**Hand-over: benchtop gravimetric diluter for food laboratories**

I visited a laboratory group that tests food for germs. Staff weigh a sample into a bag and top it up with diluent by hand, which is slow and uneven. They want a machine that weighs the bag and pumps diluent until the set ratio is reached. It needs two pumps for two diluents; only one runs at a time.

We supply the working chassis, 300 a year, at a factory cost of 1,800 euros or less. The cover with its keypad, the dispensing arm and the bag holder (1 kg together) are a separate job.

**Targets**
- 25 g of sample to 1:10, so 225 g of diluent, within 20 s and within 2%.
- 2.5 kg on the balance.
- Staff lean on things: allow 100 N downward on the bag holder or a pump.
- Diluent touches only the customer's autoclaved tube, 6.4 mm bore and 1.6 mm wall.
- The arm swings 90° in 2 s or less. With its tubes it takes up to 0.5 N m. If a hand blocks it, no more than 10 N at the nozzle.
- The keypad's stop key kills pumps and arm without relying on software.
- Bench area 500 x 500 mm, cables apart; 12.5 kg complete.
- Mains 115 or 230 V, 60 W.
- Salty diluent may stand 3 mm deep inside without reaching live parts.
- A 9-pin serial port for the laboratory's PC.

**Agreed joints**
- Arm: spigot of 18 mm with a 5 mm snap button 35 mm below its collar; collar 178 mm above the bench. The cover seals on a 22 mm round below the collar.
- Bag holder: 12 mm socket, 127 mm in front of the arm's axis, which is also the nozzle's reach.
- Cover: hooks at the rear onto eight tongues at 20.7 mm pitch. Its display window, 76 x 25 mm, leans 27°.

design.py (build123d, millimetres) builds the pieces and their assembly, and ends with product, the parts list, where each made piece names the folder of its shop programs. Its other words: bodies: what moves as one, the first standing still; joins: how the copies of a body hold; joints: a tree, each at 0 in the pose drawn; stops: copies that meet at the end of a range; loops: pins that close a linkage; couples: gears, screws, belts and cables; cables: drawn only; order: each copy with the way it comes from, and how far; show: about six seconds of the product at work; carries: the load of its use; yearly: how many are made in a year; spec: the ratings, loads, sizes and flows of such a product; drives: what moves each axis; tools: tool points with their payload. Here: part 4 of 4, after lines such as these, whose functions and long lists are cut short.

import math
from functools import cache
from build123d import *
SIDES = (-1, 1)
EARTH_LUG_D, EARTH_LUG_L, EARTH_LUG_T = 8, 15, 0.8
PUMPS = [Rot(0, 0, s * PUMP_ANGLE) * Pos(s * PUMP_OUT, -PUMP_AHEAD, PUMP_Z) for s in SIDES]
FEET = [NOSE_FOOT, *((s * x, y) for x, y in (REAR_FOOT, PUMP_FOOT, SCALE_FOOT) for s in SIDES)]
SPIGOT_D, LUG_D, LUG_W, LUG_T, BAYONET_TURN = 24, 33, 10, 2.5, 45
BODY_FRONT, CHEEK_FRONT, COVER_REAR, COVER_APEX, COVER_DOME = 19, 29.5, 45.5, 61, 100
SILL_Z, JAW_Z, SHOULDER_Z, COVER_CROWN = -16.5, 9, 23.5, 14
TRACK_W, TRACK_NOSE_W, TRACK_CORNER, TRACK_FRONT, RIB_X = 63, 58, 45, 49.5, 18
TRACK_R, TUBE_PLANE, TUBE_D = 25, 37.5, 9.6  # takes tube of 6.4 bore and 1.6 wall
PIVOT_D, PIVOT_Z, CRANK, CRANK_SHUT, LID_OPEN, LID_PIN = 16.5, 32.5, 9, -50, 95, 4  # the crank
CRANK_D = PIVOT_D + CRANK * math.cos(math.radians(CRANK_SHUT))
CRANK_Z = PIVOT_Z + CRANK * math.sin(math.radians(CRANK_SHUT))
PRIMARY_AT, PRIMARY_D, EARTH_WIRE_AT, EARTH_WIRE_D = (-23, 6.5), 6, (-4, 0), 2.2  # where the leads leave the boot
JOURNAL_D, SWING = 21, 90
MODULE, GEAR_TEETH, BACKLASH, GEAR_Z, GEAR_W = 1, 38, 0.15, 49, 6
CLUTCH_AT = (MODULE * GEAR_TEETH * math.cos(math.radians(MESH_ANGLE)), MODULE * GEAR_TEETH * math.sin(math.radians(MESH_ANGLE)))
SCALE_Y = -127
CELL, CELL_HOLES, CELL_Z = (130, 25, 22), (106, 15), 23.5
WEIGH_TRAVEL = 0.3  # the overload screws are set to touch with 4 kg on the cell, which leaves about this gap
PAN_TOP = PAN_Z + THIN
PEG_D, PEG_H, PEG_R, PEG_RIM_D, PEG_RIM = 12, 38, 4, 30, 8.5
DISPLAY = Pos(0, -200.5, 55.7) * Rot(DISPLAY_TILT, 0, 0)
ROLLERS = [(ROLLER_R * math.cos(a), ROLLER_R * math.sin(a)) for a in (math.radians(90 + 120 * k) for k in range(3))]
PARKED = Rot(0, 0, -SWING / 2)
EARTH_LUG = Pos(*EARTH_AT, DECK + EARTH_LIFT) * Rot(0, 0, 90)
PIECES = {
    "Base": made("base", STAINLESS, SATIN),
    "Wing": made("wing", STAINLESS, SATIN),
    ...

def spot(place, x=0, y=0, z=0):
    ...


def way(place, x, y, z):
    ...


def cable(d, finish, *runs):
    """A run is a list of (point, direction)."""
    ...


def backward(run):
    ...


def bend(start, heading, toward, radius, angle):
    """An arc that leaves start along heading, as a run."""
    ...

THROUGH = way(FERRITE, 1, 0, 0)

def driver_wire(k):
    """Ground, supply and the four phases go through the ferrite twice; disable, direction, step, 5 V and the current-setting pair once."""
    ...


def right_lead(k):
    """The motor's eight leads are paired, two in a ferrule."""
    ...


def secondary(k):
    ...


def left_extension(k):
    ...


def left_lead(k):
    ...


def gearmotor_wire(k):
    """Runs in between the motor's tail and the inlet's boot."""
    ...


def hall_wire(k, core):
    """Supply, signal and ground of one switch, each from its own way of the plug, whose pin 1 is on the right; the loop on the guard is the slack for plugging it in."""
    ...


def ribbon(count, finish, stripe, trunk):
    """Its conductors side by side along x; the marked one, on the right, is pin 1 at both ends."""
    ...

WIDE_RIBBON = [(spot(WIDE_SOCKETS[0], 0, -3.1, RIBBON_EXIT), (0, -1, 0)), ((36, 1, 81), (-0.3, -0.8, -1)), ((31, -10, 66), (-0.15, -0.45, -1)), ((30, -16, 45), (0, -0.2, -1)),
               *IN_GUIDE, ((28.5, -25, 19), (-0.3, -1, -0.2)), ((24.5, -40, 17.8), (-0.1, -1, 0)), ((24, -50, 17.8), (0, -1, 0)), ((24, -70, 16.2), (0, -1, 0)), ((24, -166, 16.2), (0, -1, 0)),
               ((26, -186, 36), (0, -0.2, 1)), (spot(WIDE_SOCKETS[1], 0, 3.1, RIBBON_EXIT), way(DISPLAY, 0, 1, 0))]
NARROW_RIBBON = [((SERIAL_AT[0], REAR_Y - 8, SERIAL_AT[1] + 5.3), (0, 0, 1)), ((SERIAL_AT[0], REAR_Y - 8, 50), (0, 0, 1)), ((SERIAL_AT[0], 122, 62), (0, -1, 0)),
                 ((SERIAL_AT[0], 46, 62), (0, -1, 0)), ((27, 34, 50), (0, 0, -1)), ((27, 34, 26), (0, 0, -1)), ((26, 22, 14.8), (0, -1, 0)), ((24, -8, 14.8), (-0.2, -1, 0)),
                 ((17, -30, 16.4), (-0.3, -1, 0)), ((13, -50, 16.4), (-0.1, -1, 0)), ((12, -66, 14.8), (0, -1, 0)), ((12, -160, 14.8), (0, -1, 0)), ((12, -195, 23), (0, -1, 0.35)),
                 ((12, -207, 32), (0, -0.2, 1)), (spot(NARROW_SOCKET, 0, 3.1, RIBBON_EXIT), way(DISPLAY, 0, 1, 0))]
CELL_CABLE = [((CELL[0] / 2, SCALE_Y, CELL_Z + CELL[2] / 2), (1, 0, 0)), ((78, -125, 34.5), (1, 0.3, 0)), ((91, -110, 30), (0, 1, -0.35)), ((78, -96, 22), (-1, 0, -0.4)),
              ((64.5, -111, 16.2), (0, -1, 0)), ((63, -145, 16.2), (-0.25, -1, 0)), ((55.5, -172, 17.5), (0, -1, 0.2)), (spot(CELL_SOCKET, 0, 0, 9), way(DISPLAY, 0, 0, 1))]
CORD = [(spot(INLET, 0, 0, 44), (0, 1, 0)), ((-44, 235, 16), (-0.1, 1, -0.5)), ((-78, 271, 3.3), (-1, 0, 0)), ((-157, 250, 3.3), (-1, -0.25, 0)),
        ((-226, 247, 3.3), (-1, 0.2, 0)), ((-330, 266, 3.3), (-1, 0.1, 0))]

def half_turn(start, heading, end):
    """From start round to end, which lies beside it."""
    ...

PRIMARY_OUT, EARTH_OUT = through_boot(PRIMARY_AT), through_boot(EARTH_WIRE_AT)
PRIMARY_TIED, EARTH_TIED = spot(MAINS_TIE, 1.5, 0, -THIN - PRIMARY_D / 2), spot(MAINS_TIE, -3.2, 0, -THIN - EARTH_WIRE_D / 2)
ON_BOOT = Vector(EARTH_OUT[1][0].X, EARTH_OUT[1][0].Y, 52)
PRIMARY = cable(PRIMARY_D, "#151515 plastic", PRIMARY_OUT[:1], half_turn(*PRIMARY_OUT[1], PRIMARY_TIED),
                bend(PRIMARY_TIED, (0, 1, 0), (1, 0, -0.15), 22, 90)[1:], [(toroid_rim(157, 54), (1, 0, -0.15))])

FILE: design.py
EARTH = cable(EARTH_WIRE_D, "#7fb52a plastic", EARTH_OUT[:1], half_turn(*EARTH_OUT[1], ON_BOOT),
              half_turn(ON_BOOT + Vector(0, 34), (0, 1, 0), EARTH_TIED + Vector(0, 34, -4)), bend(EARTH_TIED, (0, -1, 0), (0, 0, -1), 10, 90),
              backward(bend(spot(EARTH_LUG, EARTH_LUG_L, 0, 2), (0, 1, 0), (0, 0, 1), 10, 90)))

# Rails
#   Mains, 115 or 230 V, 1 A: cord, inlet with two-pole switch and two fuses, its tabs under a boot, four cores in one sheath, a tie, transformer; earth on a raised stud of its own.
#   24 V AC, 4.2 A: transformer, yellow pair, power plug, fuse T5 A, rectifier. The 2 A of the next rail draw 3.6 A rms from it.
#   32 V DC, 2 A: bulk capacitor; feeds the step-down converter and the drives' power switch.
#   Drives, 32 V DC, 1.9 A: that switch, a P-channel MOSFET; feeds the stepper driver (red and black pair) and the arm's H-bridge.
#   5 V DC, 1 A: step-down converter; feeds relays, buffer, Hall switches, and the interface board over the 16-way ribbon.
# Loads and inputs
#   Pump motors, one at a time, 3 A a phase, 0.75 mm2: driver (7 A), four red phase wires, two changeover relays (8 A), then the left or the right plug.
#   Driver's current setting: two red wires to a resistor of 36 k on the main board.
#   Driver's direction, step and 5 V: controller, 16-way ribbon, buffer, three red wires. A fourth goes to a transistor that disables the driver until the controller frees it.
#   Stop key, on the cover's keypad: keyed header, latch on the interface board, RUN line of the 16-way ribbon, power switch. The key, a broken or unplugged lead
#   and switching on all clear the latch and leave the drives dead. Only the start key sets it; the controller reads it, and cannot set it.
#   Arm gearmotor, 24 V by pulsing, 0.4 A stalled: H-bridge (limited to 0.6 A), left plug, red pair. Its worm holds it, so there is no brake.
#   Two Hall switches: three wires each, grommet, clip, six-way plug under the main board, 16-way ribbon, controller.
#   Load cell: grey screened lead, sensor plug under the interface board, 24-bit converter. Serial socket, wired as a modem's: 10-way ribbon, level shifter.
#   Display: 18-pin row, with its reset on a port pin and its backlight, 40 mA, on a resistor.
# Diluent runs only inside tubes, from the bottles through the heads to the arm's nozzle; they are off with the arm
CABLES = [*map(driver_wire, range(12)), *map(right_lead, range(8)), *map(secondary, range(2)), *map(left_extension, range(4)), *map(left_lead, range(8)),
          *map(gearmotor_wire, range(2)), *(hall_wire(k, core) for k in range(2) for core in range(3)),
          *ribbon(16, "#9a9ea4 plastic", "#c8502a plastic", WIDE_RIBBON),
          *ribbon(10, "#a8a686 plastic", "#c8502a plastic", NARROW_RIBBON), cable(3.8, "#9a9a96 plastic", CELL_CABLE), cable(6.5, "#9a9a96 plastic", CORD), PRIMARY, EARTH]


# ---------------------------------------------------------------- how it holds together and moves

def copies(name, first, last=None):
    return [f"{name}-{k}" for k in range(first, (last or first) + 1)]


def share(side, **counts):
    """The copies of one pump; side 0 is the left."""
    return [copy for name, n in counts.items() for copy in copies(name.replace("_", " "), side * n + 1, side * n + n)]


def joined(pieces, to, how):
    return [[piece, to, how] for piece in pieces]


def put(pieces, direction=None, travel=25, **more):
    pieces = [pieces] if isinstance(pieces, str) else pieces
    return {"put": pieces, **({"from": [round(v, 5) for v in direction], "travel": travel} if direction else {}), **more}


def group(name, direction, travel, *steps):
    return [{"group": name, "steps": list(steps)}, put("@" + name, direction, travel)]


UP, DOWN, FRONT, REAR, LEFT = (0, 0, 1), (0, 0, -1), (0, -1, 0), (0, 1, 0), (-1, 0, 0)
HANDS = ("left", "right")
AHEAD = [way(pump, 0, -1, 0) for pump in PUMPS]
ACROSS = [way(pump, -1, 0, 0) for pump in PUMPS]
FACING = way(DISPLAY, 0, 0, 1)
MOTOR_PARTS = dict(Motor_flange=1, Motor_stator=1, Motor_winding=1, Motor_end_cap=1, Motor_rotor=1, Motor_bearing_outer_ring=2, Motor_bearing_inner_ring=2)
HEAD_PARTS = dict(Head_body=1, Head_cover=1, Head_cheek=2, Tube_clamp=2, Thumbwheel=2, Head_track=1, Head_lid=1, Head_rotor=1, Roller=3,
                  Head_bearing_outer_ring=2, Head_bearing_inner_ring=2)
MAIN_PARTS = [*copies("Relay", 1, 2), "Bulk capacitor-1", "Output capacitor-1", "Input capacitor-1", "Choke-1", "Rectifier-1", "Ceramic capacitor-1", "Fuse holder-1",
              "Buffer chip-1", "Driver header-1", "Left header-1", "Right header-1", "Power header-1", "Ribbon header-1", "Pedal header-1"]
PANEL_PARTS = ["Ribbon header-2", "Serial header-1", "Sensor header-1"]
LCD_PARTS = ["LCD board-1", "LCD pin row-1", "LCD bezel-1", "LCD glass-1", "LCD backlight-1"]

BODIES = {"frame": ["Base-1"],
          "post": ["Post-1", "Post gear-1", "Cross pin-1", "Magnet-1"],
          "clutch": ["Gearmotor shaft-1", "Clutch hub-1", "Clutch set screw-1", "Clutch gear-1", *copies("Friction ring", 1, 2), "Pressure plate-1",
                     "Clutch spring-1", "Clutch washer-1", "Clutch screw-1"],
          "pan": ["Load cell live end-1", "Stop plate-1", "Pan-1", "Peg stud-1", "Peg-1", "Peg screw-1", *(c for n in ("Overload screw", "Overload nut", "Pan washer", "Pan screw") for c in copies(n, 1, 2))]}
JOINTS = [{"name": "arm swing", "type": "hinge", "on": "frame", "moves": "post", "at": [0, 0, GEAR_Z], "axis": UP, "range": [0, SWING]},
          {"name": "arm motor", "type": "hinge", "on": "frame", "moves": "clutch", "at": [*CLUTCH_AT, GEAR_Z], "axis": UP},
          {"name": "weighing", "type": "slide", "on": "frame", "moves": "pan", "at": [0, SCALE_Y, CELL_Z + CELL[2] / 2], "axis": DOWN,
           "range": [0, WEIGH_TRAVEL], "holds_by": "load"}]
STOPS = [{"joint": "arm swing", "at": 0, "between": ["Cross pin-1", "Stop dowel-1"]}, {"joint": "arm swing", "at": SWING, "between": ["Cross pin-1", "Stop dowel-2"]},
         {"joint": "weighing", "at": WEIGH_TRAVEL, "between": ["Overload screw-1", "Cradle-1"]}]
LOOPS, DRIVES = [], [{"joint": "arm swing", "by": ["Gearmotor-1", "Gearmotor shaft-1"], "rated": 0.5, "peak": 0.7, "speed": 60}]
for k, (hand, pump) in enumerate(zip(HANDS, PUMPS)):
    BODIES |= {f"{hand} rotor": share(k, Motor_rotor=1, Motor_bearing_inner_ring=2, Coupling=1, Coupling_set_screw=2, Coupling_cross=1,
                                      Pump_shaft=1, Pump_bearing_inner_ring=1, Head_rotor=1, Head_bearing_inner_ring=2),
               f"{hand} lid": share(k, Head_lid=1), f"{hand} track": share(k, Head_track=1),
               **{f"{hand} roller {n + 1}": [roller] for n, roller in enumerate(share(k, Roller=3))}}
    JOINTS += [{"name": f"{hand} pump", "type": "hinge", "on": "frame", "moves": f"{hand} rotor", "at": spot(pump), "axis": -AHEAD[k]},
               {"name": f"{hand} lid", "type": "hinge", "on": "frame", "moves": f"{hand} lid", "at": spot(pump, 0, -PIVOT_D, PIVOT_Z), "axis": ACROSS[k],
                "range": [0, LID_OPEN], "holds_by": "hand"},  # it stays open or shut by itself, shut past dead centre against the tube
               {"name": f"{hand} track", "type": "slide", "on": "frame", "moves": f"{hand} track", "at": spot(pump, 0, -BODY_FRONT, SHOULDER_Z), "axis": UP},
               *({"name": f"{hand} roller {n + 1}", "type": "hinge", "on": f"{hand} rotor", "moves": f"{hand} roller {n + 1}", "at": spot(pump, x, -TUBE_PLANE, z), "axis": AHEAD[k]}
                 for n, (x, z) in enumerate(ROLLERS))]
    LOOPS += [{"between": [f"{hand} track", f"{hand} lid"], "type": "slot", "at": spot(pump, SIDES[k] * (3 - TRACK_W / 2), -CRANK_D, CRANK_Z),
               "axis": ACROSS[k], "along": way(pump, 0, -1, 1).normalized()}]
    DRIVES += [{"joint": f"{hand} pump", "by": share(k, Motor_stator=1, Motor_rotor=1), "rated": 0.9, "peak": 1.4, "speed": 2400}]  # pull-out at top and at low speed

JOINS = [*joined(["Wing-1", "Wing-2", "Display bracket-1"], "Base-1", "weld"),  # spot welds
         # clinch nuts, studs and standoffs are pressed in until the sheet flows into their grooves
         *joined([*copies("Foot nut", 1, len(FEET)), *copies("Base nut", 1, 4), *copies("Cradle standoff", 1, 4), "Transformer nut-1", "Earth stud-1"], "Base-1", "press"),
         *(join for k in (0, 1) for join in joined(share(k, Wing_nut_insert=8, Wing_stud=4, Boss_stud=1), f"Wing-{k + 1}", "press")),
         *joined([*copies("Shelf nut", 1, 2), *copies("Driver nut", 1, 4), *copies("Guard nut", 1, 2), *copies("Board standoff", 1, 4)], "Shelf-1", "press"),
         *joined(copies("Panel nut", 1, 2), "Rear plate-1", "press"), *joined(copies("Display standoff", 1, 4), "Display bracket-1", "press"),
         *joined([*copies("Bush", 1, 2), *copies("Stop dowel", 1, 2), *copies("Bracket dowel", 1, 2)], "Bearing block-1", "press"),
         ["Cross pin-1", "Post-1", "press"], ["Peg stud-1", "Pan-1", "press"],
         *([f"Pump bearing {ring} ring-{k}", f"{seat}-{k}", how] for ring, seat, how in (("outer", "Pump plate", "press"), ("inner", "Pump shaft", "glue")) for k in (1, 2)),
         *joined([*MAIN_PARTS, "Hall header-1"], "Main board-1", "solder"), *joined([*PANEL_PARTS, "LCD pin row-1"], "Interface board-1", "solder"),
         # plugs go in and out by hand, and their spring contacts hold them; ferrules are held by the terminals' screws
         *([plug, header, "press"] for plug, header in (("Driver harness plug-1", "Driver header-1"), ("Left plug-1", "Left header-1"), ("Right plug-1", "Right header-1"),
                                                        ("Power plug-1", "Power header-1"), ("Serial plug-1", "Serial header-1"), ("Cord plug-1", "Mains inlet-1"),
                                                        ("Driver terminal strip-1", "Stepper driver-1"), ("Hall plug-1", "Hall header-1"), ("Sensor plug-1", "Sensor header-1"),
                                                        ("Ribbon plug-1", "Ribbon header-1"), ("Ribbon plug-2", "Ribbon header-2"))),
         ["Inlet boot-1", "Mains inlet-1", "press"], ["Ribbon guide-1", "Shelf-1", "glue"], ["Ferrite ring-1", "Ferrite clip-1", "clamp"], ["Mains tie-1", "Shelf-1", "tie"]]


def mount(rubber, stud, n):
    return [f"{rubber}-{n}", *copies(stud, 2 * n - 1, 2 * n)]


def wing_steps(k):
    return group(f"{HANDS[k]} wing", UP, 130, put(share(k, Wing=1)), put(share(k, Wing_nut_insert=8), -AHEAD[k], 60), put(share(k, Wing_stud=4, Boss_stud=1), AHEAD[k]))


def pump_steps(k):
    out, back = AHEAD[k], -AHEAD[k]
    return [*group(f"{HANDS[k]} plate", out, 40, put(share(k, Pump_plate=1)), put(share(k, Pump_bearing_outer_ring=1, Pump_bearing_inner_ring=1), out)),
            put(share(k, Plate_screw=4), out), put(share(k, Bayonet_plate=1, Release_tab=1), out), put(share(k, Bayonet_screw=4), out),
            put(share(k, **HEAD_PARTS), out, 30, turn={"at": spot(PUMPS[k]), "axis": out, "angle": BAYONET_TURN}), put(share(k, Pump_shaft=1), back, 40),
            put(share(k, Motor_spacer=4, Wing_boss=1), back, 50), *(put(mount("Motor mount", "Motor mount stud", 4 * k + n), back, 40) for n in (1, 2, 3, 4)),
            *group(f"{HANDS[k]} motor", back, 60, put(share(k, **MOTOR_PARTS)), put(share(k, Coupling=1), out, 40),
                   *(put(screw, to, 50) for screw, to in zip(share(k, Coupling_set_screw=2), (UP, -ACROSS[k]))), put(share(k, Coupling_cross=1), out)),
            put(share(k, Motor_nut=4), back, 65)]


ORDER = [
    put("Base-1"), put([*copies("Base nut", 1, 4), *copies("Cradle standoff", 1, 4), "Transformer nut-1", "Earth stud-1"], DOWN), put(copies("Foot nut", 1, len(FEET)), UP),
    *wing_steps(0), *wing_steps(1),
    *group("display stand", UP, 60, put("Display bracket-1"), put(copies("Display standoff", 1, 4), -FACING, 15)),
    put(copies("Foot", 1, len(FEET)), DOWN, 30), *pump_steps(0), *pump_steps(1),
    *group("rear plate", UP, 130, put("Rear plate-1"), put(copies("Panel nut", 1, 2), FRONT)), put(copies("Chassis screw", 3, 4), UP, 100),
    put("Serial socket-1", REAR), put(copies("Jack nut", 1, 2), FRONT), put(copies("Jack post", 1, 2), REAR),
    put("Transformer pad-1", UP), put("Transformer-1", UP, 130), put("Transformer washer-1", UP), put("Transformer screw-1", UP, 60),
    # primary and earth are threaded through the boot and the rear plate, and put on the inlet outside; with the tie cut it draws out the same way, and the boot stays behind
    put("Mains inlet-1", REAR, 60), put("Selector lock-1", REAR), put(["Panel screw-1", "Lock screw-1"], REAR), put("Inlet boot-1", FRONT, 30),
    put("Earth spacer-1", UP), put("Earth lug-1", UP), put("Earth nut-1", UP),
    *group("arm drive", UP, 130,
           put("Bearing block-1"), put("Bush-1", DOWN), put("Bush-2", UP), put(copies("Stop dowel", 1, 2), DOWN), put(copies("Bracket dowel", 1, 2), LEFT),
           put(copies("Hall switch", 1, 2), REAR, 30), put(copies("Hall switch nut", 1, 2), REAR),
           *group("post gear", FRONT, 45, put("Post gear-1"), put("Magnet-1", way(PARKED, 0, -1, 0), 30)),
           put("Post-1", UP, 60), put("Cross pin-1", way(PARKED, 1, 0, 0), 45),
           *group("gearmotor", LEFT, 30, put("Gearmotor bracket-1"), put(["Gearmotor-1", "Gearmotor shaft-1"], DOWN), put(copies("Gearmotor screw", 1, 4), UP, 30),
                  put("Clutch hub-1", UP, 30), put("Clutch set screw-1", FRONT, 30),
                  *(put(copy, UP, 30) for copy in ("Friction ring-1", "Clutch gear-1", "Friction ring-2", "Pressure plate-1", "Clutch spring-1", "Clutch washer-1", "Clutch screw-1"))),
           put(copies("Block screw", 4, 5), LEFT, 45)),
    put(copies("Block screw", 2, 3), DOWN),
    *group("shelf", UP, 170, put("Shelf-1"), put(copies("Board standoff", 1, 4), DOWN, 60), put(copies("Driver nut", 1, 4), REAR), put(copies("Shelf nut", 1, 2), FRONT),
           put(copies("Guard nut", 1, 2), DOWN, 60), put("Grommet-1", UP), put("Ribbon guide-1", REAR)),
    put([*copies("Chassis screw", 1, 2), "Block screw-1"], UP), put(copies("Shelf screw", 1, 2), REAR),
    put("Mains tie-1", in_place="tied"), put("Gear guard-1", UP), put("Wire clip-1", UP), put(copies("Guard screw", 1, 2), UP),
    *group("main board", UP, 115, put("Main board-1"), put(MAIN_PARTS, UP, 35), put("Hall header-1", DOWN)),
    put(copies("Board screw", 1, 3), UP, 35), put("Hall plug-1", FRONT, 12),
    *group("ferrite", UP, 60, put("Ferrite clip-1"), put("Ferrite ring-1", THROUGH)), put("Clip screw-1", UP, 50),
    put("Stepper driver-1", FRONT, 30), put(copies("Driver screw", 1, 4), FRONT), put("Driver terminal strip-1", FRONT),
    put(["Driver harness plug-1", "Left plug-1", "Right plug-1", "Power plug-1", "Ribbon plug-1"], UP, 35),
    put([*copies("Blue ferrule", 1, 12), *copies("Blue ferrule", 25, 34), *copies("Red ferrule", 1, 2)], UP), put(copies("Blue ferrule", 13, 24), LEFT, 15),
    put("Lead splice-1", UP, 50), put(copies("Cable tie", 1, 2), in_place="tied"),
    *(put(mount("Rubber mount", "Mount stud", n), UP) for n in (1, 2, 3, 4)),
    *group("balance", UP, 60, put("Cradle-1"), put("Cell spacer-1", UP), put(["Load cell fixed end-1", "Load cell live end-1"], UP), put(copies("Cell screw", 1, 2), DOWN), put("Stop plate-1", UP),
           *group("pan", UP, 25, put("Pan-1"), put("Peg stud-1", DOWN)), put(copies("Pan washer", 1, 2), UP), put(copies("Pan screw", 1, 2), UP),
           put("Peg-1", UP), put("Peg screw-1", UP, 40), put(copies("Overload nut", 1, 2), UP), put(copies("Overload screw", 1, 2), UP)),
    put(copies("Cradle washer", 1, 4), UP, 30), put(copies("Cradle nut", 1, 4), UP, 30),
    *group("display", FACING, 50, put("Interface board-1"), put(PANEL_PARTS, -FACING), put(copies("LCD spacer", 1, 4), FACING), put(LCD_PARTS, FACING),
           put(copies("LCD screw", 1, 4), FACING), put(copies("LCD nut", 1, 4), -FACING), put(["Ribbon plug-2", "Serial plug-1", "Sensor plug-1"], -FACING)),
    put(copies("Display washer", 1, 4), FACING), put(copies("Display screw", 1, 4), FACING), put("Cord plug-1", REAR, 30),
]

product = {
    "name": "Two-pump gravimetric diluter, open chassis",
    "yearly": 300,
    "pieces": PIECES,
    "bodies": BODIES,
    "joins": JOINS,
    "joints": JOINTS,
    "stops": STOPS,
    "loops": LOOPS,
    "couples": [{"follows": "arm motor", "drive": "arm swing", "ratio": -1, "between": ["Clutch gear-1", "Post gear-1"]}],
    "drives": DRIVES,
    "tools": [{"on": "Peg-1", "at": [0, SCALE_Y, PAN_TOP + PEG_H], "payload_kg": 2.5}],
    "cables": CABLES,
    "order": ORDER,
    "carries": [{"on": ["Peg-1"], "newtons": 25}],
    "show": [{"move": {"left lid": LID_OPEN, "right lid": LID_OPEN}, "seconds": 0.8}, {"move": {"left pump": 240, "right pump": 240}, "seconds": 0.8},
             {"move": {"left lid": 0, "right lid": 0}, "seconds": 0.8}, {"move": {"arm swing": SWING}, "seconds": 1},
             {"move": {"left pump": 1440, "weighing": 0.1}, "seconds": 1, "steady": True},
             {"move": {"right pump": 1440, "weighing": 0.2}, "seconds": 1, "steady": True}, {"move": {"arm swing": 0, "weighing": 0}, "seconds": 1}],
    # Size and mass are those of the complete machine, with the cover, arm and bag holder that are off here.
    "spec": {"size": [432, 432, None], "grams": 11300, "volts": 230, "watts": 60},
}
